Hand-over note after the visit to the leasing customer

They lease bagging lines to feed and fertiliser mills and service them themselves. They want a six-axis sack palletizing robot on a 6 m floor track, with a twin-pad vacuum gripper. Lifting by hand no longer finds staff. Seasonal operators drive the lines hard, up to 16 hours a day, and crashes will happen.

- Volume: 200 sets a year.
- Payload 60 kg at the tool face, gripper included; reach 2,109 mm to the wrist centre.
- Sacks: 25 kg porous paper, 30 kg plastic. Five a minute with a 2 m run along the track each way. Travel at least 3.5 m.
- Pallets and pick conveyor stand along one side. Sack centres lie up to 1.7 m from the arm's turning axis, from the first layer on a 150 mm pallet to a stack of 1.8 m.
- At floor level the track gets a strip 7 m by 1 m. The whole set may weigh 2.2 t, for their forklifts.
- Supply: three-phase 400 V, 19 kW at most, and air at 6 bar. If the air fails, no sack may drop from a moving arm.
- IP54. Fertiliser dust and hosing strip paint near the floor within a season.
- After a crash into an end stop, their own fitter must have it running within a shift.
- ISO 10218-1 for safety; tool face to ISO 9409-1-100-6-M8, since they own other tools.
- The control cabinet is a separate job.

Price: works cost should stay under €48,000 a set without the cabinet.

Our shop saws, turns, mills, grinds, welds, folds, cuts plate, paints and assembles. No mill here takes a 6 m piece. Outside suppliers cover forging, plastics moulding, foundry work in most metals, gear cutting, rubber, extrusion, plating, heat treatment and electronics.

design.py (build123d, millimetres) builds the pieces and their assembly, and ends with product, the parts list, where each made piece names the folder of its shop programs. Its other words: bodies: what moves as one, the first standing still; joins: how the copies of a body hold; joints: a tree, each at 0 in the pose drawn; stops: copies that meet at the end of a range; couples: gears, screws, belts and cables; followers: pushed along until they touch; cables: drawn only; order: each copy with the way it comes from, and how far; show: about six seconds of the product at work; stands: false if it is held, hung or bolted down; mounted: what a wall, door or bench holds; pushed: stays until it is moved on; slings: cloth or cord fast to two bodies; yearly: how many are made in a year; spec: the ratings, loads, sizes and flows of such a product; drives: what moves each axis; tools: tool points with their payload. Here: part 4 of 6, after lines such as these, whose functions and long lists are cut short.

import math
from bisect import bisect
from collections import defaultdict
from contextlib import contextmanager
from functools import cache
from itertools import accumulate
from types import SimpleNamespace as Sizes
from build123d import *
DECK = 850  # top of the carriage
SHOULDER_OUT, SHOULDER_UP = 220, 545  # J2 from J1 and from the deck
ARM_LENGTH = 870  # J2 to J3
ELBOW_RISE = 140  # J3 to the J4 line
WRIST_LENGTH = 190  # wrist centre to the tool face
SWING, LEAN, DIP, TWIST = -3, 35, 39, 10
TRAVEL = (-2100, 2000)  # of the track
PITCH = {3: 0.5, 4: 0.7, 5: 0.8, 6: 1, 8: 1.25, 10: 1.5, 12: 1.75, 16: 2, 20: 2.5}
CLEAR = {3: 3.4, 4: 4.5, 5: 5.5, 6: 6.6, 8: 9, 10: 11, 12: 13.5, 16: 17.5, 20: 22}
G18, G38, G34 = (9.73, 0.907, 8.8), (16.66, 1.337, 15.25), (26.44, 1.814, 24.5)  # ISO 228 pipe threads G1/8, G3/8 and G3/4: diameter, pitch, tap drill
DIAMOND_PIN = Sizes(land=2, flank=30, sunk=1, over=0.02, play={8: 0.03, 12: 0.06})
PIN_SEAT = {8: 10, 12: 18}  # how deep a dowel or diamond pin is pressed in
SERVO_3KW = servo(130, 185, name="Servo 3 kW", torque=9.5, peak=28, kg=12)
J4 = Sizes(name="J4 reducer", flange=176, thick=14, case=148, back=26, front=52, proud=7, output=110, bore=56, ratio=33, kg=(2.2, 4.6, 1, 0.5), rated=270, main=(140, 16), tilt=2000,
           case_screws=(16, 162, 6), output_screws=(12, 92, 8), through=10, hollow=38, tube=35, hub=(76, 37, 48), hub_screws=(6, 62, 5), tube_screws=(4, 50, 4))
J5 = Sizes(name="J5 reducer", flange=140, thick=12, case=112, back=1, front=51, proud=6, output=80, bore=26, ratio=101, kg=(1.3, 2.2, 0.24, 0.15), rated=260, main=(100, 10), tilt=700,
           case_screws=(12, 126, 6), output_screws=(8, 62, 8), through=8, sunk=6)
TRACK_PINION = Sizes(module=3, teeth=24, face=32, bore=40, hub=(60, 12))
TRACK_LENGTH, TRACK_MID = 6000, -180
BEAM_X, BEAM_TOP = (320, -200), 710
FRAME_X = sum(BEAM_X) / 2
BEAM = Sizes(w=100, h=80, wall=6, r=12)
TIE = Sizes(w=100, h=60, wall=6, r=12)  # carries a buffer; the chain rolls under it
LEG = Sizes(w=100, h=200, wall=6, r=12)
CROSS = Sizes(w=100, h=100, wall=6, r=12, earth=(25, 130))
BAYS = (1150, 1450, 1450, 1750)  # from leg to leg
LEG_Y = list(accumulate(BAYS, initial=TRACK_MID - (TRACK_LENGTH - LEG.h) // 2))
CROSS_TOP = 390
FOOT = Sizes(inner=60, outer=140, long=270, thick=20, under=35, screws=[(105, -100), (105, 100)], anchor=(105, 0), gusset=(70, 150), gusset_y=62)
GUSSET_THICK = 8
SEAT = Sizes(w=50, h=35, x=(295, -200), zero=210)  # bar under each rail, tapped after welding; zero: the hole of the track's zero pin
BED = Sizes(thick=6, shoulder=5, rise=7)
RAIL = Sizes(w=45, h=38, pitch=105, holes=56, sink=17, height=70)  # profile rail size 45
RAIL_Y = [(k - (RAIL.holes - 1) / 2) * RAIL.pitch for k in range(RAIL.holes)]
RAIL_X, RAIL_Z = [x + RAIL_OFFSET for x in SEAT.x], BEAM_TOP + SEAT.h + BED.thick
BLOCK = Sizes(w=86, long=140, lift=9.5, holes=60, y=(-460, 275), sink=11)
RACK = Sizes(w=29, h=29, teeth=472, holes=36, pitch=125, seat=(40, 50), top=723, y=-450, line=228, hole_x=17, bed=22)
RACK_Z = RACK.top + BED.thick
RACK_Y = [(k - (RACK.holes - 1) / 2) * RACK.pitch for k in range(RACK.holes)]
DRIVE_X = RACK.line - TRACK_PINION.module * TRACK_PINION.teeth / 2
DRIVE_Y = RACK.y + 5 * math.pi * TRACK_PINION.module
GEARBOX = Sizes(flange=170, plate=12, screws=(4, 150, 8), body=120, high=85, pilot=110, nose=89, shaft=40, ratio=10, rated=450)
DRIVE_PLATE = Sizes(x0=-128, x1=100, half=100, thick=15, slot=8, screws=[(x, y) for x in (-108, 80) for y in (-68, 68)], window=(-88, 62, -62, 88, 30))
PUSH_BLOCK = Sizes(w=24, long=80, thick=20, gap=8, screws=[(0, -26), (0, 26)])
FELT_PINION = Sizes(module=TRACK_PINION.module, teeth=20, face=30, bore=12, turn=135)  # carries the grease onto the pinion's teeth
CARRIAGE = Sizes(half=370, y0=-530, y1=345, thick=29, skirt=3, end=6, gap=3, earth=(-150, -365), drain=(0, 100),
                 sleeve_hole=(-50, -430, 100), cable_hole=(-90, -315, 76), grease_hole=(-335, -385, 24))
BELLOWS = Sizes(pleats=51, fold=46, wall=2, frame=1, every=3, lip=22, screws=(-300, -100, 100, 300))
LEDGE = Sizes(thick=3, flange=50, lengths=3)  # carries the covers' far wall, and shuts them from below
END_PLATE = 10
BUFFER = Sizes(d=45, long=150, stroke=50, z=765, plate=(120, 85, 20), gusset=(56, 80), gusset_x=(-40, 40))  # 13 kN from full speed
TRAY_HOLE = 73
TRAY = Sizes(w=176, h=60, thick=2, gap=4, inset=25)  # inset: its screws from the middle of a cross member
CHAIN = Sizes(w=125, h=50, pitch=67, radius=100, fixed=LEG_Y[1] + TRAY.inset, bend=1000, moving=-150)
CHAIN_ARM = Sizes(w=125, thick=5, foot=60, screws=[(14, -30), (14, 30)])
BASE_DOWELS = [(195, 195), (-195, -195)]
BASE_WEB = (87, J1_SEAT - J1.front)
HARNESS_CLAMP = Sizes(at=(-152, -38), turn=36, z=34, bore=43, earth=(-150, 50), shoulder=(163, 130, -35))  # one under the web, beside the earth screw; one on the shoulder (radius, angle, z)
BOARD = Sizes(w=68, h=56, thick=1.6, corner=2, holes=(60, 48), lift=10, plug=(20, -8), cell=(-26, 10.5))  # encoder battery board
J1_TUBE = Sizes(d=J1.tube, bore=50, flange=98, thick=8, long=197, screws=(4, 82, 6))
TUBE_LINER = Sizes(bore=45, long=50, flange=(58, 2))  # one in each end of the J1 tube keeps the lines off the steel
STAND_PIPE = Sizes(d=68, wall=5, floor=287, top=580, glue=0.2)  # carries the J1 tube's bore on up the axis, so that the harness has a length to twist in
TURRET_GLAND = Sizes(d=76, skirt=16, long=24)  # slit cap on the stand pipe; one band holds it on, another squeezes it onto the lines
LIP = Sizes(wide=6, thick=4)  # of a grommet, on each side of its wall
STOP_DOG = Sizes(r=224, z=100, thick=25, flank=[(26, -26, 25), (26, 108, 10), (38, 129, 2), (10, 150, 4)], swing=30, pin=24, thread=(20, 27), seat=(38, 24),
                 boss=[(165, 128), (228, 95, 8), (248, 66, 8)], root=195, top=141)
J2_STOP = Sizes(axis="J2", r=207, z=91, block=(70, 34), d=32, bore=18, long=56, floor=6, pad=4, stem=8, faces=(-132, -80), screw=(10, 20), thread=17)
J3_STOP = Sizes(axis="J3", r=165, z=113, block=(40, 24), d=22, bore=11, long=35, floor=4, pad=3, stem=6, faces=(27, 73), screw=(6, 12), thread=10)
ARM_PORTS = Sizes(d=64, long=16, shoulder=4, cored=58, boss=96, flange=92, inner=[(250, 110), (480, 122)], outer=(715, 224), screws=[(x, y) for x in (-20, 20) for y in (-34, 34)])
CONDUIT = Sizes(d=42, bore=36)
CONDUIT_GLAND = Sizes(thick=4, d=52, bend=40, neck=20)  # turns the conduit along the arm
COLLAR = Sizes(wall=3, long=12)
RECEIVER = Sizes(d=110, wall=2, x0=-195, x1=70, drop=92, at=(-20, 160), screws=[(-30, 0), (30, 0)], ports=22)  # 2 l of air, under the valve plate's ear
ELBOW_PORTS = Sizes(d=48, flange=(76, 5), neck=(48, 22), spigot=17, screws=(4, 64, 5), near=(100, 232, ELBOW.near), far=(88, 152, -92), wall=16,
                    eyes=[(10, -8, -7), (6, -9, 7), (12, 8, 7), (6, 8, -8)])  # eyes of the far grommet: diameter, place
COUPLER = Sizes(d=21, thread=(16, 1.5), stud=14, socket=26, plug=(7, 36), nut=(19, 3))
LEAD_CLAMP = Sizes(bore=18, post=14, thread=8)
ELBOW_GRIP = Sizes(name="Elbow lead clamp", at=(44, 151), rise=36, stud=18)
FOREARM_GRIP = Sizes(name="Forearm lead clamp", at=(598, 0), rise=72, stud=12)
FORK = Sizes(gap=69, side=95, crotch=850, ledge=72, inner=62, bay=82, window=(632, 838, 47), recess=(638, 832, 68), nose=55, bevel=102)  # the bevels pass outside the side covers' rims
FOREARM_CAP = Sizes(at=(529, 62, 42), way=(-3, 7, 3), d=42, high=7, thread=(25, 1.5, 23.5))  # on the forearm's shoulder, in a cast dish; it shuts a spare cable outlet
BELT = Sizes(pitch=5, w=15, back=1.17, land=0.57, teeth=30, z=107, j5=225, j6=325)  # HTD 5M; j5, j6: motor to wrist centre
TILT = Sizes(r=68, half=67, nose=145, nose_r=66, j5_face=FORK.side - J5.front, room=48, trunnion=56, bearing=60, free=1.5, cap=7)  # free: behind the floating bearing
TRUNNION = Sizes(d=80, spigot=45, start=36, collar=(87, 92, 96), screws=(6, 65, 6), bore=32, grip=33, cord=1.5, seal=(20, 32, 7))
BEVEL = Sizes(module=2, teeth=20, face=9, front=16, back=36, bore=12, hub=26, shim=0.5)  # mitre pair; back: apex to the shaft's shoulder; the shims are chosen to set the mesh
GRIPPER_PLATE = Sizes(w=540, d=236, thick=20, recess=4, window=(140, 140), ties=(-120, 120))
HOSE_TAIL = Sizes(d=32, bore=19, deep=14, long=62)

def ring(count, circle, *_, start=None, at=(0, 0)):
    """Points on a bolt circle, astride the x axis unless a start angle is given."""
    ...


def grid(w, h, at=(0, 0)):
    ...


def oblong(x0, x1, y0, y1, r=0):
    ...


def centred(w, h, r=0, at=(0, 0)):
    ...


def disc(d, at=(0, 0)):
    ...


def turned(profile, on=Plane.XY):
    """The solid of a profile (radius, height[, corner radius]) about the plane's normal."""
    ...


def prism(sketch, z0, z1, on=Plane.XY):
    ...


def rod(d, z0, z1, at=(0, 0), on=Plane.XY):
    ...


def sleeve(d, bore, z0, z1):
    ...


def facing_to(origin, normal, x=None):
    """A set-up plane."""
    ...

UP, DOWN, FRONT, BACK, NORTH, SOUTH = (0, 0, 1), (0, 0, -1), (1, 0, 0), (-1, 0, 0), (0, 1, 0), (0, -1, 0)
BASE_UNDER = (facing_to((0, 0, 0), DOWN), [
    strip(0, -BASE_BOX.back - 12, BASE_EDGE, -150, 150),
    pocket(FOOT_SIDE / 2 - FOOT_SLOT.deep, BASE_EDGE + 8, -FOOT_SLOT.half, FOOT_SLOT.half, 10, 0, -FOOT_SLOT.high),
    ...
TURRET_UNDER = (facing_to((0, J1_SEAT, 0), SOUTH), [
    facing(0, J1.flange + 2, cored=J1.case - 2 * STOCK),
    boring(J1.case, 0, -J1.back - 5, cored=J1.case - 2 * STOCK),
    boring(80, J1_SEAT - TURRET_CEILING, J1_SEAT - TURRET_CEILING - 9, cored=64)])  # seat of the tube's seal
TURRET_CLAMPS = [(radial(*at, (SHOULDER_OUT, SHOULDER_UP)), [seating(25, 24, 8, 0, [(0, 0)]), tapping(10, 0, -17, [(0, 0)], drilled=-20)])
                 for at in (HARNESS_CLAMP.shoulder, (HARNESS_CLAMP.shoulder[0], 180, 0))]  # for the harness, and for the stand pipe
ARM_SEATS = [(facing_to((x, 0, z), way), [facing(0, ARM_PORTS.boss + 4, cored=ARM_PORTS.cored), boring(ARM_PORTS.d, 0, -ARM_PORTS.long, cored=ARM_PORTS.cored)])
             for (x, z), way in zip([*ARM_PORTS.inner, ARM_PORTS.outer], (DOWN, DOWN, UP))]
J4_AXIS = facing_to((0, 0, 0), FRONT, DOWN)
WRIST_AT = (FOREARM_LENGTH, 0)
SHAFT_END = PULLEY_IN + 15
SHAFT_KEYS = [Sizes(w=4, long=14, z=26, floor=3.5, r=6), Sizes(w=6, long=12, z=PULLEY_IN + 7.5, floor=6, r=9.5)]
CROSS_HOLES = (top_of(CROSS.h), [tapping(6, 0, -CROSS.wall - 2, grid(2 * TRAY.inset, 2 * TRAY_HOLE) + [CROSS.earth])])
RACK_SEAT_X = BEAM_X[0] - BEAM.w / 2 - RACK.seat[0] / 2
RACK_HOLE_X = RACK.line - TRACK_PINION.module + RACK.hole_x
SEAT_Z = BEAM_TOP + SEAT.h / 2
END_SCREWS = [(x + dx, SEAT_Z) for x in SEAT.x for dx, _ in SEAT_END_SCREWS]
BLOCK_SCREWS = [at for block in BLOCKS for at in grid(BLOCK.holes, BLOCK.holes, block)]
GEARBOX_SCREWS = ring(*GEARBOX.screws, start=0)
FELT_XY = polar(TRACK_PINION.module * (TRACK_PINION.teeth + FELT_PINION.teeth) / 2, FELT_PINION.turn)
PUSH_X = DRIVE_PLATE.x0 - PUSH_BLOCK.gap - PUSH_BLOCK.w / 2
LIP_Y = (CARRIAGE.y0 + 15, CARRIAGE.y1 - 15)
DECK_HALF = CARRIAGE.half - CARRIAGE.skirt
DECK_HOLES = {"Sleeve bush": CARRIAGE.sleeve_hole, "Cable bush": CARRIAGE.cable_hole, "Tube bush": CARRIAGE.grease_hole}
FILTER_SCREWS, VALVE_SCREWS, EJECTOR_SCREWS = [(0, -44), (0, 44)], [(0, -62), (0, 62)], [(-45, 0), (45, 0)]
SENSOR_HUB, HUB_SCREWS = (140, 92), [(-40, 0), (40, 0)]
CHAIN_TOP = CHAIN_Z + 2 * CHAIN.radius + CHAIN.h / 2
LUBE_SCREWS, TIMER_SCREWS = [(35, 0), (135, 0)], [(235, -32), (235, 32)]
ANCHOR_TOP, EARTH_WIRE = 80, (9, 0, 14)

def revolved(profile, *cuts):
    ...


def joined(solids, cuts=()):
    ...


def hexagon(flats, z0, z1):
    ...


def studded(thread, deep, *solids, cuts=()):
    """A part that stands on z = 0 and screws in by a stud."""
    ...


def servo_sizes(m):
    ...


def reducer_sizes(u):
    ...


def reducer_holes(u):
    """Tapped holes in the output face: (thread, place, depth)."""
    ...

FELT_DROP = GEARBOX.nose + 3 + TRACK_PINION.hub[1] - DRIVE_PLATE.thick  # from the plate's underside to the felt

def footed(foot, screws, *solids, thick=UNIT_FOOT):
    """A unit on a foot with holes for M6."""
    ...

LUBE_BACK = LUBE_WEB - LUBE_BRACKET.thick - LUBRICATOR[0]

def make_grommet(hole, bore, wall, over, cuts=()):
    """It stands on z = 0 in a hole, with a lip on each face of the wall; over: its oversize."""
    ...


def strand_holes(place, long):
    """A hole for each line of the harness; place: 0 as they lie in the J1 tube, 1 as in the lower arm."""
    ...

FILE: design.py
def make_turret_gland():
    """The slit to each hole is drawn shut"""
    g, r = TURRET_GLAND, STAND_PIPE.d / 2 - 0.3
    return revolved([(0, 0), (r, 0), (r, -g.skirt), (g.d / 2, -g.skirt), (g.d / 2, g.long, 3), (0, g.long)], *strand_holes(0, g.long))


def port_rubber(*holes):
    """Drawn as squeezed; free, it is a tenth longer."""
    r, long = ARM_PORTS.d / 2 + 0.5, ARM_PORTS.long
    return revolved([(0, 0), (r - 1, 0), (r, 1.5), (r, long - 1.5), (r - 1, long), (0, long)], *holes)


def make_core_plug():
    return port_rubber()


def make_arm_bush():
    """The slit to each hole is drawn shut"""
    return port_rubber(*strand_holes(1, ARM_PORTS.long))


def make_tube_liner():
    t, r = TUBE_LINER, J1_TUBE.bore / 2 + 0.04
    return revolved([(t.bore / 2, -t.long, 1), (r - 0.5, -t.long), (r, 1 - t.long), (r, 0), (t.flange[0] / 2, 0), (t.flange[0] / 2, t.flange[1]), (t.bore / 2, t.flange[1], 4)])


def make_conduit_gland():
    g = CONDUIT_GLAND
    bend, neck = (Face(disc(g.d).outer_wire(), [disc(bore).outer_wire()]) for bore in (CONDUIT.bore + 4, CONDUIT.d))
    return joined([sleeve(ARM_PORTS.flange, CONDUIT.bore + 4, 0, g.thick), Solid.revolve(Pos(0, 0, g.thick) * bend, 90, Axis((g.bend, 0, g.thick), NORTH)), prism(neck, -g.neck, 0, GLAND_MOUTH)],
                  [rod(CLEAR[5], -1, g.thick + 1, at) for at in ARM_PORTS.screws])


def make_elbow_bush():
    """Its spigot lines the port."""
    p, bore = ELBOW_PORTS, CONDUIT.bore / 2 + 2
    r, (flange, thick), (neck, high) = p.d / 2 - 0.15, p.flange, p.neck
    return revolved([(bore, -p.spigot, 2.5), (r - 0.5, -p.spigot), (r, 1 - p.spigot), (r, 0), (flange / 2, 0), (flange / 2, thick), (neck / 2, thick), (neck / 2, high),
                     (CONDUIT.d / 2, high), (CONDUIT.d / 2, 0), (bore, 0)], *(rod(CLEAR[5], -1, thick + 1, at) for at in ring(*p.screws)))


def make_coupler_socket():
    c = COUPLER
    return studded(c.thread[0], c.stud, turned([(0, 0), (c.d / 2, 0), (c.d / 2, c.socket - 8), (7, c.socket), (0, c.socket)]))


def make_coupler_plug():
    c, (start, end) = COUPLER, COUPLER.plug
    return revolved([(0, -c.stud), (c.thread[0] / 2, -c.stud), (c.thread[0] / 2, -start), (c.d / 2, -start), (c.d / 2, 8 - end), (7, -end), (0, -end)])


def make_collar(bore):
    """Band with a ratchet head; it squeezes a gland's neck onto the conduit."""
    return joined([sleeve(bore + 2 * COLLAR.wall, bore, -COLLAR.long, 0), prism(oblong(bore / 2 + 1, bore / 2 + 8, -6, 6, 2), -COLLAR.long, 0)])


def make_twin_grommet():
    p = ELBOW_PORTS
    return make_grommet(p.d, 0, p.wall, 1, [rod(d, -LIP.thick - 1, p.wall + LIP.thick + 1, (x, -y)) for d, x, y in p.eyes])


SLEEVE_D, HOSE_D, SUPPLY_D, CLAMP_RISE = 88, 40, 18, 14


def clamp_ring(bore, z, y=0):
    return facing_to((0, y, z), FRONT) * sleeve(bore + 8, bore, -10, 10)


def make_sleeve_clamp():
    return studded(10, 13, rod(24, 0, CLAMP_RISE - 1), clamp_ring(SLEEVE_D + 1, CLAMP_RISE + SLEEVE_D / 2))


def make_harness_clamp():
    h, drop = HARNESS_CLAMP, BASE_WEB[0] - HARNESS_CLAMP.z
    return studded(10, 14, rod(24, 0, drop - h.bore / 2 - 1), clamp_ring(h.bore, drop))


def make_lead_clamp(grip):
    c = LEAD_CLAMP
    return studded(c.thread, grip.stud, rod(c.post, 0, grip.rise - c.bore / 2 - 1), clamp_ring(c.bore, grip.rise))


def make_pipe_clamp():
    out = SHOULDER_OUT - HARNESS_CLAMP.shoulder[0]
    return studded(10, 14, rod(24, 0, out - STAND_PIPE.d / 2 - 1), clamp_ring(STAND_PIPE.d, out))


HOSE_EYES = [(-23, 54), (23, 54), (0, 94), (0, 18)]  # across and above the forearm clamp's seat


def make_hose_clamp():
    """Two straps side by side go round each hose."""
    rings = [facing_to((0, y, z), FRONT) * sleeve(HOSE_D + 9, HOSE_D + 1, x, x + 7) for y, z in HOSE_EYES[:3] for x in (-10, 3)]
    return studded(10, 14, rod(24, 0, 4), prism(centred(20, 44), 4, 40), *rings,
                   cuts=[rod(d, -11, 11, on=facing_to((0, y, z), FRONT)) for (y, z), d in zip(HOSE_EYES, (HOSE_D + 1, HOSE_D + 1, HOSE_D + 1, 22))])


FILTER_AT = Plane((0, 0, 22), NORTH, (-math.sin(math.radians(DIP)), 0, math.cos(math.radians(DIP))))  # plumb at the working height


def make_air_filter():
    body = [prism(centred(60, 60, 8), 5, 75, FILTER_AT), turned([(0, 75), (29, 75), (29, 140, 8), (18, 140), (18, 168, 4), (0, 168)], FILTER_AT),
            prism(oblong(30, 56, -15, 15, 3), 40, 70, FILTER_AT)]
    return footed(centred(60, 106, 8), FILTER_SCREWS, prism(centred(46, 40, 4), 0, 44), *body)


def make_solenoid_valve():
    return footed(centred(52, 142, 4), VALVE_SCREWS, prism(centred(52, 104, 4), 0, 62), *(prism(centred(34, 34, 4, (0, y)), 62, 128) for y in (-26, 26)))


BLOW_PORT = Sizes(at=(-25, -18), top=104)  # on an ejector


def make_ejector():
    along = facing_to((0, 0, 58), FRONT)
    return footed(centred(110, 40, 5), EJECTOR_SCREWS, prism(centred(66, 40, 4), 0, 40), prism(centred(66, 56, 6), 28, 90), rod(HOSE_TAIL.d, 0, 60, on=along), rod(40, 90, 112),
                  rod(12, 90, BLOW_PORT.top, BLOW_PORT.at))


RECEIVER_IN, RECEIVER_OUT = (facing_to((RECEIVER.x1 + 4, y, -RECEIVER.drop), FRONT) for y in (RECEIVER.ports, -RECEIVER.ports))
CHECK_VALVE_LENGTH, FITTING_LENGTH = 44, 24


def make_air_receiver():
    """It hangs from a tapped foot at z = 0."""
    v, axis = RECEIVER, facing_to((0, 0, -RECEIVER.drop), FRONT)
    shell, room = (turned([(0, v.x0 + t), (v.d / 2 - t, v.x0 + t, 20 - t), (v.d / 2 - t, v.x1 - t, 20 - t), (0, v.x1 - t)], axis) for t in (0, v.wall))
    ports = (RECEIVER_IN, RECEIVER_OUT)
    return joined([shell.cut(room), prism(centred(84, 26, 4), -12, 0), prism(centred(84, 4), v.d / 2 - 1 - v.drop, -12), *(rod(24, -14, 0, on=port) for port in ports)],
                  [*(rod(G38[0], -15, 1, on=port) for port in ports), *(rod(8, -12, 1, at) for at in v.screws)])


def make_air_fitting(long):
    return studded(G38[0], 9, hexagon(22, 0, 8), rod(20, 8, long), cuts=[rod(9, -10, long - 16), rod(12, long - 16, long + 1)])


def make_hose_tail():
    h, r = HOSE_TAIL, HOSE_TAIL.d / 2
    return studded(G34[0], h.deep, hexagon(36, 0, 10), turned([(0, 10), (r, 10), (r, h.long - 8), (r - 1, h.long), (0, h.long)]), cuts=[rod(h.bore, -20, h.long + 1)])


def make_hose_clip():
    """Worm-drive band; the hose's wall, which it squeezes onto the spigot, is drawn with it"""
    return joined([sleeve(HOSE_D - 0.4, HOSE_TAIL.d, -4.5, 4.5), prism(oblong(-10, 10, HOSE_D / 2 - 0.7, HOSE_D / 2 + 8, 2), -5.5, 5.5)])


def make_cable_tie():
    """Round the front bar of the gripper plate; z along the bar."""
    g = GRIPPER_PLATE
    y0, y1 = -g.d / 2, -g.window[1] / 2
    band = Face(oblong(y0 - 1.3, y1 + 1.3, -1.3, g.thick + 1.3, 1.3).outer_wire(), [oblong(y0, y1, 0, g.thick).outer_wire()])
    return joined([prism(band, -2.4, 2.4), prism(oblong(y1 - 8, y1, g.thick + 1, g.thick + 6, 1), -4, 4)])


def make_sensor_hub():
    return footed(centred(96, 30, 4), HUB_SCREWS, prism(centred(62, 30, 4), 0, 26))


def make_vacuum_switch():
    return studded(G18[0], 9, hexagon(14, 0, 6), prism(centred(30, 30, 3), 6, 42), cuts=[rod(3, -10, 4)])


# ================================================================ where everything stands, in the order of assembly
SIDE_VIEW = Rot(90, 0, 0)
BASE_AT = Pos(0, 0, DECK)
TURRET_AT = BASE_AT * Rot(0, 0, SWING) * SIDE_VIEW
ARM_AT = TURRET_AT * Pos(SHOULDER_OUT, SHOULDER_UP) * Rot(0, 0, 90 - LEAN)
ELBOW_AT = ARM_AT * Pos(ARM_LENGTH, 0) * Rot(0, 0, LEAN - 90 - DIP)
FOREARM_AT = ELBOW_AT * Pos(0, ELBOW_RISE)
TILT_AT = FOREARM_AT * Pos(WRIST_AT) * Rot(0, 0, DIP - 90)
FLANGE_AT = TILT_AT * J4_AXIS.location * Rot(0, 0, 90 - TWIST)
GRIPPER_AT = FLANGE_AT * Pos(0, 0, WRIST_LENGTH) * Rot(180, 0, 0)
FLIP = Rot(180, 0, 0)

PIECES, PLACES, BODIES, JOINS, STEPS = {}, defaultdict(list), defaultdict(list), [], [[]]
STAINLESS, IRON, CAST_ALLOY, ALLOY, GEAR_STEEL = "stainless steel 304", "ductile iron", "aluminium A356", "aluminium 6061-T6", "case-hardening steel 16MnCr5"
WHITE = "#dcdcd8 paint"


def made(material, finish, *names):
    for name in names:
        PIECES[name] = {"folder": name.lower().replace(" ", "_"), "material": material, "finish": finish}


def bought(name, text, material=None, finish=None, grams=None, threads=(), **more):
    given = {"material": material, "finish": finish, "grams": grams and round(grams), "threads": list(threads), **more}
    PIECES[name] = {"bought": text, **{k: v for k, v in given.items() if v}}


def thread(d, start, end, male=False, pitch=None):
    return {"male": male, "d": d, "pitch": pitch or PITCH[d], "from": list(start), "to": list(end)}


def stud(d, deep, pitch=None):
    return [thread(d, (0, 0, 0), (0, 0, -deep), True, pitch)]


def numbers(v):
    return [round(c, 6) for c in v]


def point(frame, *at):
    return numbers((frame * Pos(*at)).position)


def heading(frame, way=UP):
    return numbers(((frame * Pos(*way)).position - frame.position).normalized())


def place(name, body, at):
    PLACES[name].append(at)
    BODIES[body].append(f"{name}-{len(PLACES[name])}")
    return BODIES[body][-1]


def step(copies, way, travel, **how):
    STEPS[-1].append({"put": copies, **(how or ({"from": way, "travel": travel} if STEPS[-1] else {}))})
    return copies


def fit(name, body, at, way=UP, travel=120, **how):
    """Puts one copy, or a list of them, in place; way, in the copy's own axes, is where it comes from."""
    if isinstance(at, list):
        return step([place(name, body, a) for a in at], heading(at[0], way), travel, **how)
    return step([place(name, body, at)], heading(at, way), travel, **how)[0]


@contextmanager
def aside(group, frame, way, travel):
    """What is fitted inside is built on the bench, and then brought in as one."""
    STEPS.append([])
    yield
    steps = STEPS.pop()
    STEPS[-1].append({"group": group, "steps": steps})
    step([f"@{group}"], heading(frame, way), travel)


def join(how, a, *others):
    JOINS.extend([a, b, how] for b in others)


def on(frame, setup):
    return frame * setup[0].location


def screws(d, length, body, frame, points, z=0, kind="Screw", **how):
    """Class 12.9 on the arm and rails, set with thread locker, which also seals the holes that reach a gear room. Flange faces are left bare."""
    name = f"{kind} M{d}x{length}"
    bought(name, {"Screw": "ISO4762", "Button screw": "ISO7380", "Hex screw": "ISO4017"}[kind] + f" M{d}x{length}")
    return fit(name, body, [frame * Pos(x, y, z) for x, y in points], travel=length + 10, **how)


END_WASHERS = {4: (4.3, 15, 1.5), 6: (6.4, 21, 2), 8: (8.4, 36, 3), 12: (13, 50, 4)}


def end_screw(d, length, body, frame, kind="Screw"):
    """Screw and washer that hold a hub on the end of its shaft."""
    bore, across, thick = END_WASHERS[d]
    bought(f"End washer M{d}", f"shaft end washer {bore} x {across} x {thick}", "steel", "blackened steel")
    fit(f"End washer M{d}", body, frame, travel=15)
    screws(d, length, body, frame, [(0, 0)], thick, kind)


def o_ring(bore, cord, body, at, **how):
    name = f"O ring {bore:g}x{cord:g}"
    bought(name, f"ORING {bore:g}x{cord:g}", "rubber NBR")
    return fit(name, body, at, **how)


def bearing(code, sizes, inner_body, outer_body, at, way=UP, travel=120):
    """Sealed on both sides, 2RS."""
    text = f"BEARING {code}" if code < 6300 else f"thin-section ball bearing {code}-2RS, {sizes[0]} x {sizes[1]} x {sizes[2]}"
    for part in ("inner", "outer"):
        bought(f"Bearing {code} {part}", text, "bearing steel", "ground steel")
    return step([place(f"Bearing {code} inner", inner_body, at), place(f"Bearing {code} outer", outer_body, at)], heading(at, way), travel)


def shaft_seal(sizes, body, at, housing, way=UP):
    name = "Shaft seal {}x{}".format(*sizes)
    bought(name, "shaft seal {} x {} x {}".format(*sizes), "rubber NBR", "black rubber")
    join("press", fit(name, body, at, way, 150), housing)


def earth(body, at):
    """A lug under a screw of its own, on bare metal; gives the last station of its lead."""
    fit("Earth lug", body, at, travel=20)
    fit("Lock washer", body, at * Pos(0, 0, 1), travel=20)
    screws(6, 10, body, at, [(0, 0)], 1.7)
    return [[body, point(at, *EARTH_WIRE), heading(at, DOWN)]]


def lead_clamp(grip, body, wall, *moves):
    """A clamp inside a link's far wall, with the moves that take it out; gives the two stations of its leads."""
    fit(grip.name, body, LINKS[body] * Pos(*grip.at, -wall), path=[numbers(Vector(heading(LINKS[body], way)) * travel) for way, travel in moves])
    return route(body, *((grip.at[0] + x, grip.at[1], grip.rise - wall, FRONT) for x in (-10, 10)))


def grease_fittings(body, inlet, outlet):
    """A gear room is filled through a nipple; old grease and warm air leave by a relief vent."""
    fit("Grease nipple", body, inlet, travel=20)
    fit("Relief vent", body, outlet, travel=20)


def servo_motor(m, fixed, turning, at, turn=0, sealed=True):
    """The parts of one servo; gives its frame and its rotor."""
    s, text = servo_sizes(m), f"AC servo motor {m.name[6:]} 400 V, {m.torque} N m, {m.frame} flange, with 24 V brake and absolute encoder"
    for part, material, finish, share in (("frame", "aluminium", "black paint", 0.2), ("stator", "electrical steel", "copper", 0.4), ("rotor", "steel", "ground steel", 0.24),
                                          ("bearing", "bearing steel", "ground steel", 0.012), ("brake", "steel", "zinc steel", 0.12), ("encoder", "aluminium", "black paint", 0.016)):
        bought(f"{m.name} {part}", text, material, finish, 1000 * m.kg * share, [thread(m.end_screw, (0, 0, m.out), (0, 0, m.out - 2.5 * m.end_screw))] if part == "rotor" else ())
    copies = [place(f"{m.name} frame", fixed, at), place(f"{m.name} rotor", turning, at * Rot(0, 0, turn)), *(place(f"{m.name} {part}", fixed, at) for part in ("stator", "brake", "encoder")),
              *(place(f"{m.name} bearing", fixed, at * Pos(0, 0, z)) for z in (-2 - s.bearing, 2 - m.length))]
    step(copies, heading(at, DOWN), m.out + 30)
    if sealed:
        o_ring(round(2 * s.groove - m.cord), m.cord, fixed, at * Pos(0, 0, -0.4 * m.cord))
    return copies[:2]


def motor_screws(m, length, body, at):
    screws(m.screw, length, body, at * FLIP, ring(4, m.circle), m.plate)


def reducer(u, fixed, output, turning, at, output_at=None, turn=0):
    """The parts of one reducer; gives its case, carrier and input."""
    s, text = reducer_sizes(u), f"{'hollow ' * hasattr(u, 'hollow')}{'sealed ' * (u is J5)}cycloidal reducer {u.flange}, {u.ratio} to 1, {u.rated} N m"
    text += f", tilting moment {u.tilt} N m" if hasattr(u, "tilt") else ""
    inner = []
    if hasattr(u, "hollow"):
        inner = [thread(u.hub_screws[2], (*p, -u.hub[1]), (*p, -u.back - 1)) for p in ring(*u.hub_screws)]
    elif not hasattr(u, "motor"):
        d, tip, deep = (6, FORK.side - SHAFT_END, 15) if u is J5 else (4, BEVEL.front + 0.5 - TILT.nose, 11)
        inner = [thread(d, (0, 0, tip), (0, 0, tip + deep))]
    outer = [thread(d, (*p, u.front), (*p, u.front - deep)) for d, p, deep in reducer_holes(u)]
    for part, kg, threads in zip(("case", "carrier", "input", "bearing"), u.kg, ((), outer, inner, ())):
        bought(f"{u.name} {part}", text, "steel", "ground steel" if part != "case" else WHITE if u is J4 else "blackened steel", 1000 * kg, threads)
    bought(f"{u.name} shaft seal", text, "rubber NBR", "black rubber", u.output / 25)
    copies = [place(f"{u.name} case", fixed, at), place(f"{u.name} carrier", output, output_at or at), *([] if hasattr(u, "motor") else [place(f"{u.name} input", turning, at * Rot(0, 0, turn))]),
              *(place(f"{u.name} bearing", fixed, at * Pos(0, 0, z)) for z in s.bearings), place(f"{u.name} shaft seal", fixed, at * Pos(0, 0, s.end - s.seal + 0.5))]
    step(copies, None, 0)
    o_ring(round(u.case - 1.8 * s.cord), s.cord, fixed, at * Pos(0, 0, s.groove), in_place="opened")  # closed rings, sprung into their grooves
    if hasattr(u, "tube"):
        o_ring(u.tube - 1, s.cord, output, at * Pos(0, 0, u.front - s.wall / 2), in_place="opened")
    return copies


LINKS = {"frame": Location(), "carriage": BASE_AT, "turret": TURRET_AT, "lower arm": ARM_AT, "elbow": ELBOW_AT, "forearm": FOREARM_AT, "flange": GRIPPER_AT}


def route(body, *stations):
    """Stations (x, y, z, heading) in a link's own axes."""
    return [[body, point(LINKS[body], *s[:3]), heading(LINKS[body], s[3])] for s in stations]


def bundle_frames(way):
    """A bundle's section at each station, carried along without twist."""
    u, frames = Vector(UP).cross(Vector(way[0][2])).normalized(), []
    for (_, at, ahead), before in zip(way, [way[0], *way]):
        a, b = Vector(before[2]), Vector(ahead)
        u = u - (a + b) * (u.dot(b) / (1 + a.dot(b)))
        frames.append(Plane(Vector(at), u, b).location)
    return frames


def beside(way, across, up):
    """A strand of a bundle."""
    return [[body, point(frame, across, up, 0), ahead] for (body, _, ahead), frame in zip(way, bundle_frames(way))]


def strand(line, onward=()):
    """One line of the harness, through J1 and on along the arm's bundle."""
    return beside(TO_TURRET, *line[1]) + (beside(onward, *line[2]) if onward else [])


# From its clamp in the base the harness lies loose in a wide bow, and rises 500 on J1's axis to the gland: 1000 in all, so that a half turn twists it by
# the 180 degrees a metre that its robot cables are made for. From a clamp on the shoulder a sleeved loop of 800 leads to the lower arm's grommet; with J2
# right forward it needs 700. It climbs inside the arm and crosses in a conduit to the couplers in the elbow. Nothing is moulded on it: each line is drawn in
# by itself from its upper end, crimp contacts first, these are snapped into the sockets' modules, and the slit grommets are closed round the lines
LOOP_CLAMP_AT = on(TURRET_AT, TURRET_CLAMPS[0])
WEB_AT = on(BASE_AT, BASE_UNDER) * Pos(0, 0, -BASE_WEB[0])
BASE_CLAMP_AT = WEB_AT * Pos(HARNESS_CLAMP.at) * Rot(0, 0, -HARNESS_CLAMP.turn)
TO_TURRET = ([["carriage", point(BASE_CLAMP_AT, x, 0, BASE_WEB[0] - HARNESS_CLAMP.z), heading(BASE_CLAMP_AT, FRONT)] for x in (-14, 10)]
             + route("carriage", (42, 150, 24, FRONT), (110, 82, 24, SOUTH), (54, 14, 24, (-4, -1, 0)), (0, 0, 80, UP))
             + route("turret", *((0, STAND_PIPE.top + y, 0, NORTH) for y in (0, TURRET_GLAND.long))))
J2_LOOP = ([["turret", point(LOOP_CLAMP_AT, x, 0, BASE_WEB[0] - HARNESS_CLAMP.z), heading(LOOP_CLAMP_AT, BACK)] for x in (12, -12)]
           + route("turret", (158, 835, -140, (1, 8, -6)), (240, 995, -175, (8, 3, 5)), (335, 880, -45, (2, -9, 4)))
           + route("lower arm", (ARM_PORTS.inner[0][0], 0, ARM_PORTS.inner[0][1], UP)))
IN_ARM = J2_LOOP + route("lower arm", (ARM_PORTS.inner[0][0], 0, ARM_PORTS.inner[0][1] + ARM_PORTS.long, UP), (305, 0, 184, FRONT), (660, 0, 164, FRONT),
                         *((ARM_PORTS.outer[0], 0, ARM_PORTS.outer[1] + z, UP) for z in (-ARM_PORTS.long, 0)))
CONDUIT_AT = on(ARM_AT, ARM_SEATS[2])
GLAND_MOUTH = facing_to((CONDUIT_GLAND.bend + CONDUIT_GLAND.neck, 0, CONDUIT_GLAND.thick + CONDUIT_GLAND.bend), FRONT)

made(STAINLESS, "stainless steel", "Beam", "Leg", "Cross member", "Buffer tie", "Rail seat", "Rack seat", "Foot plate", "Foot gusset", "Haunch", "Buffer plate", "Stop gusset", "Track end",
     "Short tray", "Chain tray", "Long tray", "Carriage deck", "Carriage skirt", "Carriage end", "Cover ledge", "Drive plate", "Push block", "Chain hanger", "Lubricator bracket")
made(IRON, WHITE, "Base", "Turret", "Lower arm", "Elbow housing", "Gear case")
made(CAST_ALLOY, WHITE, "Elbow cover", "Forearm", "Side cover", "Tilt housing")
made(GEAR_STEEL, "ground steel", "J1 wheel", "J1 pinion", "J4 wheel", "J4 pinion", "Track pinion")
made("alloy steel 42CrMo4", "ground steel", "Trunnion", "J6 shaft")
made("alloy steel 42CrMo4", "nickel", "Tool flange")
made("steel C45", "blackened steel", "J1 cable tube", "J4 cable tube")
made("steel C45", "steel", "Bearing spacer")
made("mild steel S235", WHITE, "Connector plate", "Shoulder cover", "Elbow hub cover", "Valve plate", "Gland ring")
made("mild steel S235", "zinc steel", "Motor plate", "Plug bracket")
made("PA6", "black plastic", "Stand pipe")  # it stands against the warm J1 motor; its foot is primed and set in epoxy
made("structural steel S355", "zinc steel", "Stop dog")
made("rubber NBR", "black rubber", "Connector gasket", "Elbow gasket", "Side gasket", "Pad gasket")
made(ALLOY, "aluminium", "Gripper plate", "Pad carrier", "Post", "Spacer")
made("aluminium 6063-T6", "aluminium", "Pad body")
made("aluminium 6063-T6", WHITE, "J2 crush sleeve", "J3 crush sleeve")
made(ALLOY, "black paint", "Pad cap")
made("fabric", "grey fabric", "Pad screen")
made("foam", "black foam", "Pad foam")
made("FR4", "green", "Battery board")

bought("Levelling foot", "levelling foot M20 x 110, disc 80", "stainless steel", "stainless steel", 620, [thread(20, (0, 0, 26), (0, 0, 110), True)])
bought("Lock nut M20", "ISO4032 M20")
bought("Washer M20", "hardened washer 21 x 37 x 4, EN 14399-6", "steel", "zinc steel")
bought("Anchor", "bonded anchor stud M16", "stainless steel", "stainless steel", 125, [thread(16, (0, 0, 0), (0, 0, ANCHOR_TOP), True)])
bought("Nut M16", "ISO4032 M16")
bought("Washer M16", "ISO7089 M16")
bought("Inlet nut", "ISO4035 M16x1.5")
bought("Lock washer", "toothed lock washer DIN 6798 A 6.4", "spring steel", "zinc steel", 0.4)
bought("Earth lug", "crimp ring terminal M6 for 6 mm2, bent upright", "copper", "tin", 2)
bought("Dowel 12x40", "ISO2338 12x40")
bought("Dowel 8x20", "ISO2338 8x20")
for d, length in ((12, 40), (8, 20)):
    bought(f"Diamond pin {d}x{length}", f"diamond-head dowel pin {d} p6 x {length}, hardened and ground, head {d - DIAMOND_PIN.play[d]:g} with lands of {DIAMOND_PIN.land}", "steel", "ground steel")
bought("Rail", "profile rail size 45, 5880 long", "bearing steel", "ground steel", 61200)
for name in ("Rail bed", "Rack bed"):
    bought(name, f"steel-filled epoxy levelling resin, poured for the {name.lower()}", "epoxy resin", "#4a4c50 plastic")
bought("Felt pinion", "felt lubricating pinion module 3, 20 teeth, on a hollow axle M10", "felt", "#b8b0a0 felt", 30)
bought("Felt axle", PIECES["Felt pinion"]["bought"], "steel", "zinc steel", 150, stud(10, 12))
bought("Washer M10", "ISO7089 M10")
bought("Nut M10", "ISO4032 M10")
bought("Drain plug", "breather and drain plug M12, IP66", "stainless steel", "stainless steel", 15, stud(12, 12))
bought("Runner block", "runner block size 45, 77.6 kN", "bearing steel", "ground steel", 2730, [thread(10, (*p, RAIL.height), (*p, RAIL.height - 17)) for p in grid(BLOCK.holes, BLOCK.holes)])
bought("Rack", "hardened gear rack module 3, 29 x 29, 4448 long", "steel", "blackened steel", 25000)
for part, finish, grams, threads in (("case", "#c9c3a0 paint", 7000, [thread(8, (*p, -GEARBOX.high), (*p, 16 - GEARBOX.high)) for p in ring(4, SERVO_3KW.circle)]),
                                     ("carrier", "ground steel", 4200, [thread(12, (0, 0, GEARBOX.nose + 45), (0, 0, GEARBOX.nose + 19))]), ("coupling", "ground steel", 300, ())):
    bought(f"Track gearbox {part}", "planetary gearbox size 120, 10 to 1, 450 N m", "steel", finish, grams, threads)
bought("Buffer", "hydraulic buffer 45 x 150, stroke 50, M20 stud", "steel", "blackened steel", 1200, stud(20, 20))
bought("Front bellows", "pleated way cover 740 x 140, 250 to 4750 long, with end frames and sliding support frames", "fabric", "#15161a fabric", 9000)
bought("Rear bellows", "pleated way cover 740 x 140, 250 to 4700 long, with end frames and sliding support frames", "fabric", "#15161a fabric", 7500)
for part, grams, threads in (("lower", 12000, ()), ("upper", 5500, [thread(8, (x, CHAIN.moving, CHAIN_TOP + z), (x, CHAIN.moving + 16, CHAIN_TOP + z)) for z, x in CHAIN_ARM.screws])):
    bought(f"Chain {part} run", "cable chain 107 x 38 inside with a shelf, bend radius 100, harnessed with air tubes and chain cables of 12 at most, rated for 7.5 diameters", "PA6", "black plastic", grams, threads)
bought("Lubricator pump", "electric grease lubricator 24 V 12 W, 0.7 l, five outlets", "aluminium", "#d8d6d0 paint", 1800, [thread(6, (LUBE_BACK, 0, z), (LUBE_BACK - 11, 0, z)) for z, _ in LUBE_SCREWS])
bought("Lubricator tank", "electric grease lubricator 24 V 12 W, 0.7 l, five outlets", "PC", "#1f5f9f plastic", 800)
bought("Lubricator cap", PIECES["Lubricator tank"]["bought"], "PA6", "black plastic", 30)
bought("Lubricator timer", "lubrication timer 24 V in its box", "ABS", "white plastic", 300, [thread(6, (0, -y, z), (11, -y, z)) for z, y in TIMER_SCREWS])
bought("Junction box", "sensor junction box IP65", "PC", "white plastic", 350)

# Four modules in each. Power: two with 70 A contacts for J2; two with three 40 A and six 10 A contacts each, for J1, J3 and the wrist's nine phases.
# Signal: twelve 10 A contacts for the six brakes; two of 25 contacts for encoders and battery; one of 25 for the user lines
for name in ("Socket", "Plug"):
    bought(name, "keyed heavy-duty connector size 16B, IP65, 690 V, socket and plug with four modules for crimp contacts, multi-hole glands", "aluminium", "#8a8d90 paint", 300)
for part, threads in (("socket", stud(COUPLER.thread[0], COUPLER.stud, COUPLER.thread[1])), ("plug", [thread(COUPLER.thread[0], (0, 0, -COUPLER.plug[0]), (0, 0, -COUPLER.stud), pitch=COUPLER.thread[1])])):
    bought(f"Coupler {part}", f"keyed circular connector M17, {part} with crimp insert: 630 V 20 A for power and brake, or 12 poles for an encoder", "brass", "nickel", 40, threads)
bought("Coupler nut", "thin lock nut M16 x 1.5", "brass", "nickel", 3, [thread(COUPLER.thread[0], (0, 0, 0), (0, 0, COUPLER.nut[1]), pitch=COUPLER.thread[1])])
bought("Screw plug", "screw plug M8 x 10 with hexagon socket and sealant", "steel", "zinc steel", 3, stud(8, 10))
bought("Blanking cap", "blanking plug M25 x 1.5 with sealing head, IP68", "PA6", "#dcdcd8 plastic", 12, stud(FOREARM_CAP.thread[0], 7, FOREARM_CAP.thread[1]))
bought("Cable tie", "cable tie 200 x 4.8", "PA6", "#b9b9b6 plastic")
bought("Shoulder screw", "low-head shoulder screw 24 x 25, M20, class 12.9", "steel", "blackened steel", threads=stud(*STOP_DOG.thread))
bought("Turret gland", "slit sealing cap for a 68 pipe, 15 lines", "rubber EPDM", "black rubber", 120)
bought("Tube liner", "flanged polymer bush 45 x 50 x 50", "acetal (POM)", "#4a4c50 plastic")
bought("Pipe clamp", "split pipe clamp 68, M10 stud", "PA6", "black plastic", 60, stud(10, 14))
bought("Air inlet", "push-in bulkhead fitting M16 x 1.5 for 12 mm tube", "brass", "nickel", 45, stud(16, 14, 1.5))
bought("Standoff", "hexagon standoff M3 x 10, male and female", "brass", "brass", 2, stud(3, 4) + [thread(3, (0, 0, BOARD.lift), (0, 0, 3))])
bought("Grease nipple", "grease nipple DIN 71412 A M6", "steel", "zinc steel", 3, stud(6, 5.5))
bought("Flat nipple", "button-head grease nipple DIN 3404 G3/8, with sealant", "steel", "zinc steel", 40, stud(G38[0], 12, G38[1]))
bought("Relief vent", "grease relief vent M6, opens at 0.1 bar", "steel", "zinc steel", 3, stud(6, 5.5))
for stop in (J2_STOP, J3_STOP):
    bought(f"{stop.axis} stop pad", f"push-in polyurethane bumper {stop.d} x {stop.pad}, stem {stop.bore}, 95 Shore A", "polyurethane rubber", "#d0cec6 rubber")
for name, (_, _, d) in DECK_HOLES.items():
    bought(name, f"slit rubber grommet with two lips, for a hole of {d} in a wall of {CARRIAGE.thick}", "rubber EPDM", "black rubber")
bought("Harness clamp", "split, rubber-lined clamp for a 43 bundle, M10 stud", "PA6", "black plastic", 60, stud(10, 14))
for grip in (ELBOW_GRIP, FOREARM_GRIP):
    bought(grip.name, f"split, rubber-lined clamp for an 18 bundle, on a post of {grip.rise}, M8 stud with sealant", "PA6", "black plastic", 25, stud(LEAD_CLAMP.thread, grip.stud))
bought("Twin grommet", "slit rubber grommet 48 with two lips, for two pairs of lines", "rubber EPDM", "black rubber", 50)
bought("Hose clip", "worm-drive hose clip 25 to 40, DIN 3017", "stainless steel", "stainless steel", 20)
bought("Arm bush", "slit sealing grommet 64 for 11 lines", "rubber EPDM", "black rubber", 55)
bought("Core plug", "rubber core plug 64", "rubber EPDM", "#c8c8c4 rubber", 40)
bought("Conduit gland", "flanged elbow gland with slit, ribbed neck, for corrugated conduit 42", "PA6", "black plastic", 100)
bought("Elbow bush", "flanged straight gland with face seal and slit, ribbed neck, for corrugated conduit 42", "PA6", "black plastic", 40)
for name, bore in (("Gland collar", CONDUIT_GLAND.d), ("Bush collar", ELBOW_PORTS.neck[0]), ("Pipe collar", TURRET_GLAND.d)):
    bought(name, f"ratchet hose clamp {bore}", "PA6", "white plastic")
bought("Sleeve clamp", "split dress-pack clamp for an 88 sleeve, M10 stud", "PA6", "#b9b9b6 plastic", 140, stud(10, 13))
bought("Hose clamp", "split dress-pack clamp for three 40 hoses, M10 stud", "PA6", "#2a2622 plastic", 120, stud(10, 14))
bought("Air filter", "air filter and regulator G1/2, 10 bar, with pressure switch 24 V", "aluminium", "#3b5f94 paint", 750)
bought("Air receiver", "air receiver 2 l, 16 bar, two ports G3/8", "stainless steel", "stainless steel", 1700, [thread(8, (*at, 0), (*at, -12)) for at in RECEIVER.screws]
       + [thread(G38[0], *(point(port.location, 0, 0, z) for z in (0, -14)), pitch=G38[1]) for port in (RECEIVER_IN, RECEIVER_OUT)])
bought("Check valve", "non-return valve G3/8 with sealant, push-in for 12 mm tube, 10 bar", "brass", "nickel", 60, stud(G38[0], 9, G38[1]))
bought("Air fitting", "push-in fitting G3/8 with sealant, for 12 mm tube", "brass", "nickel", 35, stud(G38[0], 9, G38[1]))
bought("Solenoid valve", "twin 3/2 solenoid valve 24 V 5 W: suction, normally open, and blow-off, normally shut", "aluminium", "#1c1c24 paint", 700)
bought("Ejector", "multi-stage vacuum ejector with silencer, non-return valve and blow-off port; takes 210 l/min at 6 bar, sucks 700 l/min free and 200 at 30 kPa", "aluminium", "#55586c paint", 650)
bought("Hose tail", "hose tail G3/4 for a 32 bore, with sealant", "aluminium", "aluminium", 70, stud(G34[0], HOSE_TAIL.deep, G34[1]))
bought("Sensor hub", "sensor distributor 24 V, four M12 sockets", "PBT", "black plastic", 90)
bought("Vacuum switch", "vacuum switch 24 V, G1/8 stem with sealant", "PBT", "black plastic", 45, stud(G18[0], 9, G18[1]))
bought("Motor pulley", "timing pulley HTD 5M, 30 teeth, bore 19 with keyway, long hub", "aluminium", "aluminium", 110)
bought("Driven pulley", "timing pulley HTD 5M, 30 teeth, bore 19 with keyway, no flanges", "aluminium", "aluminium", 70)
for name, centres in (("J5 belt", BELT.j5), ("J6 belt", BELT.j6)):
    bought(name, f"timing belt HTD 5M, 15 wide, {2 * centres + BELT.teeth * BELT.pitch} long", "rubber", "black rubber", 0.12 * centres)
bought("Bevel gear", "case-hardened and lapped spiral mitre gear module 2, 20 teeth, bore 12 with keyway, one of a pair", "steel", "ground steel", 95)
bought("Shim", "keyed arbor shim 12 x 18 x 0.5", "steel", "ground steel")
bought("Sealing cap", f"rubber-jacketed end cap {TRUNNION.spigot} x {TILT.cap}", "rubber NBR", "black rubber")
for key in SHAFT_KEYS:
    bought(f"Key {key.w}x{key.long}", f"parallel key DIN 6885 A {key.w} x {key.w} x {key.long}", "steel", "steel")

# ---------------------------------------------------------------- track frame, TIG welded
ALONG = Rot(-90, 0, 0) * Rot(0, 0, 180)  # a sawn bar that lies along the track
ACROSS = Rot(0, 0, 90) * ALONG
TRACK_ENDS = (TRACK_MID - TRACK_LENGTH / 2, TRACK_MID + TRACK_LENGTH / 2)
LEG_FOOT = FOOT.under + FOOT.thick
BEAMS = [Pos(x, TRACK_MID, BEAM_TOP - BEAM.h / 2) * ALONG for x in BEAM_X]
LEGS = [Pos(x, y) * Rot(0, 0, turn) for y in LEG_Y for x, turn in zip(BEAM_X, (0, 180))]  # x points outward
BUFFERS = [Pos(FRAME_X, CARRIAGE.y0 + TRAVEL[0] - BUFFER.long) * Rot(0, 0, 180), Pos(FRAME_X, CARRIAGE.y1 + TRAVEL[1] + BUFFER.long)]  # -y points at the carriage
with aside("track frame", Location(), UP, 300):
    legs, beams = [], [fit("Beam", "frame", BEAMS[0])]
    for k, y in enumerate(LEG_Y):
        pair = [fit("Leg", "frame", LEGS[2 * k] * Pos(0, 0, LEG_FOOT), DOWN)]
        join("weld", beams[0], pair[0])
        cross = fit("Cross member", "frame", Pos(FRAME_X, y, CROSS_TOP - CROSS.h / 2) * ACROSS, SOUTH)
        pair.append(fit("Leg", "frame", LEGS[2 * k + 1] * Pos(0, 0, LEG_FOOT), FRONT))
        join("weld", cross, *pair)
        for leg, at in zip(pair, LEGS[2 * k:]):
            foot = fit("Foot plate", "frame", at * Pos(0, 0, FOOT.under), DOWN)
            join("weld", leg, foot)
            for gusset in fit("Foot gusset", "frame", [at * Pos(LEG.w / 2, s * FOOT.gusset_y + GUSSET_THICK / 2, LEG_FOOT) * SIDE_VIEW for s in (-1, 1)], FRONT):
                join("weld", gusset, leg, foot)
            join("weld", fit("Haunch", "frame", at * Rot(0, 0, 180) * Pos(LEG.w / 2, GUSSET_THICK / 2, CROSS_TOP) * SIDE_VIEW), leg, cross)
        legs.append(pair[1])
    beams.append(fit("Beam", "frame", BEAMS[1], NORTH))
    join("weld", beams[1], *legs)
    for at in BUFFERS:
        tie = fit("Buffer tie", "frame", at * Pos(0, TIE.w / 2 - TIE.r, BEAM_TOP - TIE.h / 2) * ACROSS, NORTH)
        stop = fit("Buffer plate", "frame", at * Pos(0, BUFFER.plate[2], BEAM_TOP) * SIDE_VIEW, NORTH)
        join("weld", tie, *beams, stop)
        for gusset in fit("Stop gusset", "frame", [at * Pos(x - GUSSET_THICK / 2, BUFFER.plate[2], BEAM_TOP) * Plane.YZ.location for x in BUFFER.gusset_x], NORTH):
            join("weld", gusset, tie, stop)
    for beam, x in zip(beams, SEAT.x):
        join("weld", beam, fit("Rail seat", "frame", Pos(x, TRACK_MID, SEAT_Z) * ALONG, NORTH))
    join("weld", beams[0], fit("Rack seat", "frame", Pos(RACK_SEAT_X, RACK.y, RACK.top - RACK.seat[1] / 2) * ALONG, NORTH))
    fit("Levelling foot", "frame", [at * Pos(*p) for at in LEGS for p in FOOT.screws], DOWN)
    fit("Lock nut M20", "frame", [at * Pos(*p, LEG_FOOT) for at in LEGS for p in FOOT.screws], travel=70)
    # The arm's speeding up would tip the frame: every foot is clamped on an anchor, which is then bonded into the floor
    ANCHORS = fit("Anchor", "frame", [at * Pos(FOOT.anchor) for at in LEGS], travel=100)
    for face in (Pos(*FOOT.anchor, LEG_FOOT), Pos(*FOOT.anchor, FOOT.under) * FLIP):
        fit("Washer M16", "frame", [at * face for at in LEGS], travel=40)
        fit("Nut M16", "frame", [at * face * Pos(0, 0, 3) for at in LEGS], travel=40)
    for k in range(LEDGE.lengths):  # stitched
        join("weld", beams[1], fit("Cover ledge", "frame", Pos(0, TRACK_ENDS[0] + (k + 0.5) * TRACK_LENGTH / LEDGE.lengths, BEAM_TOP) * FLIP, BACK))

FRAME_EARTH = earth("frame", on(PLACES["Cross member"][1], CROSS_HOLES) * Pos(CROSS.earth))

for name, y, bay, way in zip(("Short tray", "Chain tray", "Chain tray", "Long tray"), LEG_Y, BAYS, (SOUTH, UP, UP, NORTH)):
    fit(name, "frame", Pos(FRAME_X, y + bay / 2, CROSS_TOP), way, bay + 200)
TRAY_SCREWS = [at for y, bay in zip(LEG_Y, BAYS) for at in grid(2 * TRAY_HOLE, bay - 2 * TRAY.inset, (0, y + bay / 2))]
CHAIN_FIXING = [(x, CHAIN.fixed) for x in (-TRAY_HOLE, TRAY_HOLE)]
screws(6, 10, "frame", Pos(FRAME_X, 0, CROSS_TOP + TRAY.thick), [at for at in TRAY_SCREWS if at not in CHAIN_FIXING], kind="Button screw")
step([place("Chain lower run", "frame", Pos(FRAME_X, 0)), place("Chain upper run", "carriage", Pos(FRAME_X, 0))], list(UP), 600)
screws(6, 12, "frame", Pos(FRAME_X, 0, CROSS_TOP + TRAY.thick + 4), CHAIN_FIXING, kind="Button screw")
for k, x in enumerate(RAIL_X):
    join("glue", f"Rail seat-{k + 1}", fit("Rail bed", "frame", Pos(x, TRACK_MID, RAIL_Z - BED.thick), in_place="poured"))
join("glue", "Rack seat-1", fit("Rack bed", "frame", Pos(RACK.line, RACK.y, RACK.top), in_place="poured"))
fit("Rail", "frame", [Pos(x, TRACK_MID, RAIL_Z) for x in RAIL_X])
screws(12, 45, "frame", Pos(0, TRACK_MID, RAIL_Z + RAIL.h - RAIL.sink), [(x, y) for x in RAIL_X for y in RAIL_Y])
fit("Rack", "frame", Pos(RACK.line, RACK.y, RACK_Z))
screws(8, 40, "frame", Pos(RACK_HOLE_X, RACK.y, RACK_Z + RACK.h - 9), [(0, y) for y in RACK_Y])
for at in BUFFERS:
    fit("Buffer", "frame", at * Pos(0, 0, BUFFER.z) * SIDE_VIEW, travel=40)
for y in BLOCK.y:
    fit("Runner block", "carriage", [Pos(x, y, RAIL_Z) for x in RAIL_X], NORTH, TRACK_ENDS[1] - y + BLOCK.long)
for y, way in ((TRACK_ENDS[0], UP), (TRACK_ENDS[1] + END_PLATE, DOWN)):
    fit("Track end", "frame", Pos(0, y) * SIDE_VIEW, way)
screws(8, 25, "frame", Pos(0, TRACK_ENDS[0] - END_PLATE) * SIDE_VIEW, END_SCREWS)
screws(8, 25, "frame", Pos(0, TRACK_ENDS[1] + END_PLATE) * Rot(-90, 0, 0), [(x, -z) for x, z in END_SCREWS])

# ---------------------------------------------------------------- carriage and track drive
HANGER_AT = Plane((FRAME_X, CHAIN.moving, 0), UP, SOUTH).location
with aside("carriage", Location(), UP, 300):  # short stitches, which leave the ground deck flat
    deck = fit("Carriage deck", "carriage", Pos(0, 0, DECK - CARRIAGE.thick))
    join("weld", deck, fit("Chain hanger", "carriage", HANGER_AT, BACK))
    for y, way in ((CARRIAGE.y0, 1), (CARRIAGE.y1, -1)):
        end = fit("Carriage end", "carriage", Pos(0, y + CARRIAGE.end * (way > 0)) * SIDE_VIEW, SOUTH, 200)
        gusset = Plane((FRAME_X + way * GUSSET_THICK / 2, y + way * CARRIAGE.end, DECK - CARRIAGE.thick), (0, way, 0), (-way, 0, 0)).location
        join("weld", deck, end)
        join("weld", fit("Stop gusset", "carriage", gusset, NORTH), deck, end)
    join("weld", deck, *(fit("Carriage skirt", "carriage", Plane.YZ.offset(x).location, way) for x, way in ((DECK_HALF, UP), (-CARRIAGE.half, DOWN))))
    fit("Drain plug", "carriage", BASE_AT * Pos(*CARRIAGE.drain, -CARRIAGE.thick) * FLIP, travel=30)
screws(10, 30, "carriage", BASE_AT, BLOCK_SCREWS, -BLOCK.sink)
screws(8, 16, "carriage", HANGER_AT * Pos(CHAIN_TOP, 0), CHAIN_ARM.screws, CHAIN_ARM.thick, path=[[0, -40, 0], [0, 0, -90]])
for name, (x, y, _) in DECK_HOLES.items():
    join("snap", fit(name, "carriage", BASE_AT * Pos(x, y, -CARRIAGE.thick)), deck)
DECK_EARTH = earth("carriage", BASE_AT * Pos(CARRIAGE.earth))
DRIVE_AT = Pos(DRIVE_X, DRIVE_Y, DECK)
FELT_AT = DRIVE_AT * Pos(FELT_XY) * Rot(0, 0, FELT_PINION.turn + 180 / FELT_PINION.teeth) * FLIP
with aside("drive plate", DRIVE_AT, UP, 200):
    fit("Drive plate", "carriage", DRIVE_AT)
    step([place("Felt axle", "carriage", FELT_AT), place("Felt pinion", "felt pinion", FELT_AT * Pos(0, 0, FELT_DROP))], heading(FELT_AT), 30)
fit("Washer M10", "carriage", [DRIVE_AT * Pos(*at, DRIVE_PLATE.thick) for at in DRIVE_PLATE.screws], travel=20)
screws(10, 35, "carriage", DRIVE_AT, DRIVE_PLATE.screws, DRIVE_PLATE.thick + 2)
fit("Push block", "carriage", DRIVE_AT * Pos(PUSH_X, 0))
screws(10, 35, "carriage", DRIVE_AT * Pos(PUSH_X, 0), PUSH_BLOCK.screws, PUSH_BLOCK.thick)
PUSH_AT = DRIVE_AT * facing_to((DRIVE_PLATE.x0, 0, PUSH_BLOCK.thick / 2), BACK, NORTH).location
with aside("push screw", PUSH_AT, UP, 50):
    screws(10, 45, "carriage", PUSH_AT, [(0, 0)], 45, "Hex screw")
    fit("Nut M10", "carriage", PUSH_AT * Pos(0, 0, PUSH_BLOCK.gap + PUSH_BLOCK.w), DOWN, 50)
GEARBOX_AT = DRIVE_AT * Pos(0, 0, DRIVE_PLATE.thick) * FLIP
TRACK_MOTOR_AT = GEARBOX_AT * Pos(0, 0, -GEARBOX.high)
with aside("track gearbox", GEARBOX_AT, DOWN, 200):
    step([place(f"Track gearbox {part}", body, GEARBOX_AT) for part, body in (("case", "carriage"), ("carrier", "track pinion"), ("coupling", "track rotor"))], None, 0)
    fit("Track pinion", "track pinion", GEARBOX_AT * Pos(0, 0, GEARBOX.nose + 2))
    end_screw(12, 25, "track pinion", GEARBOX_AT * Pos(0, 0, GEARBOX.nose + 2 + TRACK_PINION.hub[1] + TRACK_PINION.face))
screws(8, 25, "carriage", DRIVE_AT, GEARBOX_SCREWS, DRIVE_PLATE.thick + GEARBOX.plate)
with aside("track motor", TRACK_MOTOR_AT, DOWN, 100):
    TRACK_MOTOR = servo_motor(SERVO_3KW, "carriage", "track rotor", TRACK_MOTOR_AT, sealed=False)
motor_screws(SERVO_3KW, 25, "carriage", TRACK_MOTOR_AT)
for name, at, end in (("Front bellows", Pos(0, CARRIAGE.y0) * Rot(0, 0, 180), TRACK_ENDS[0] - END_PLATE / 2), ("Rear bellows", Pos(0, CARRIAGE.y1), TRACK_ENDS[1] + END_PLATE / 2)):
    fit(name, "carriage", at, travel=200)
    screws(5, 10, "frame", BASE_AT, [(x, end) for x in BELLOWS.screws], 2, "Button screw")
screws(5, 10, "carriage", BASE_AT, [(x, y) for x in BELLOWS.screws for y in LIP_Y], 2, "Button screw")

# ---------------------------------------------------------------- J1: base and turret
J1_AT = on(TURRET_AT, TURRET_UNDER)
for name, (x, y) in zip(("Dowel 12x40", "Diamond pin 12x40"), BASE_DOWELS):
    join("press", fit(name, "carriage", BASE_AT * Pos(x, y, -PIN_SEAT[12]) * Rot(0, 0, math.degrees(math.atan2(y, x)))), deck)
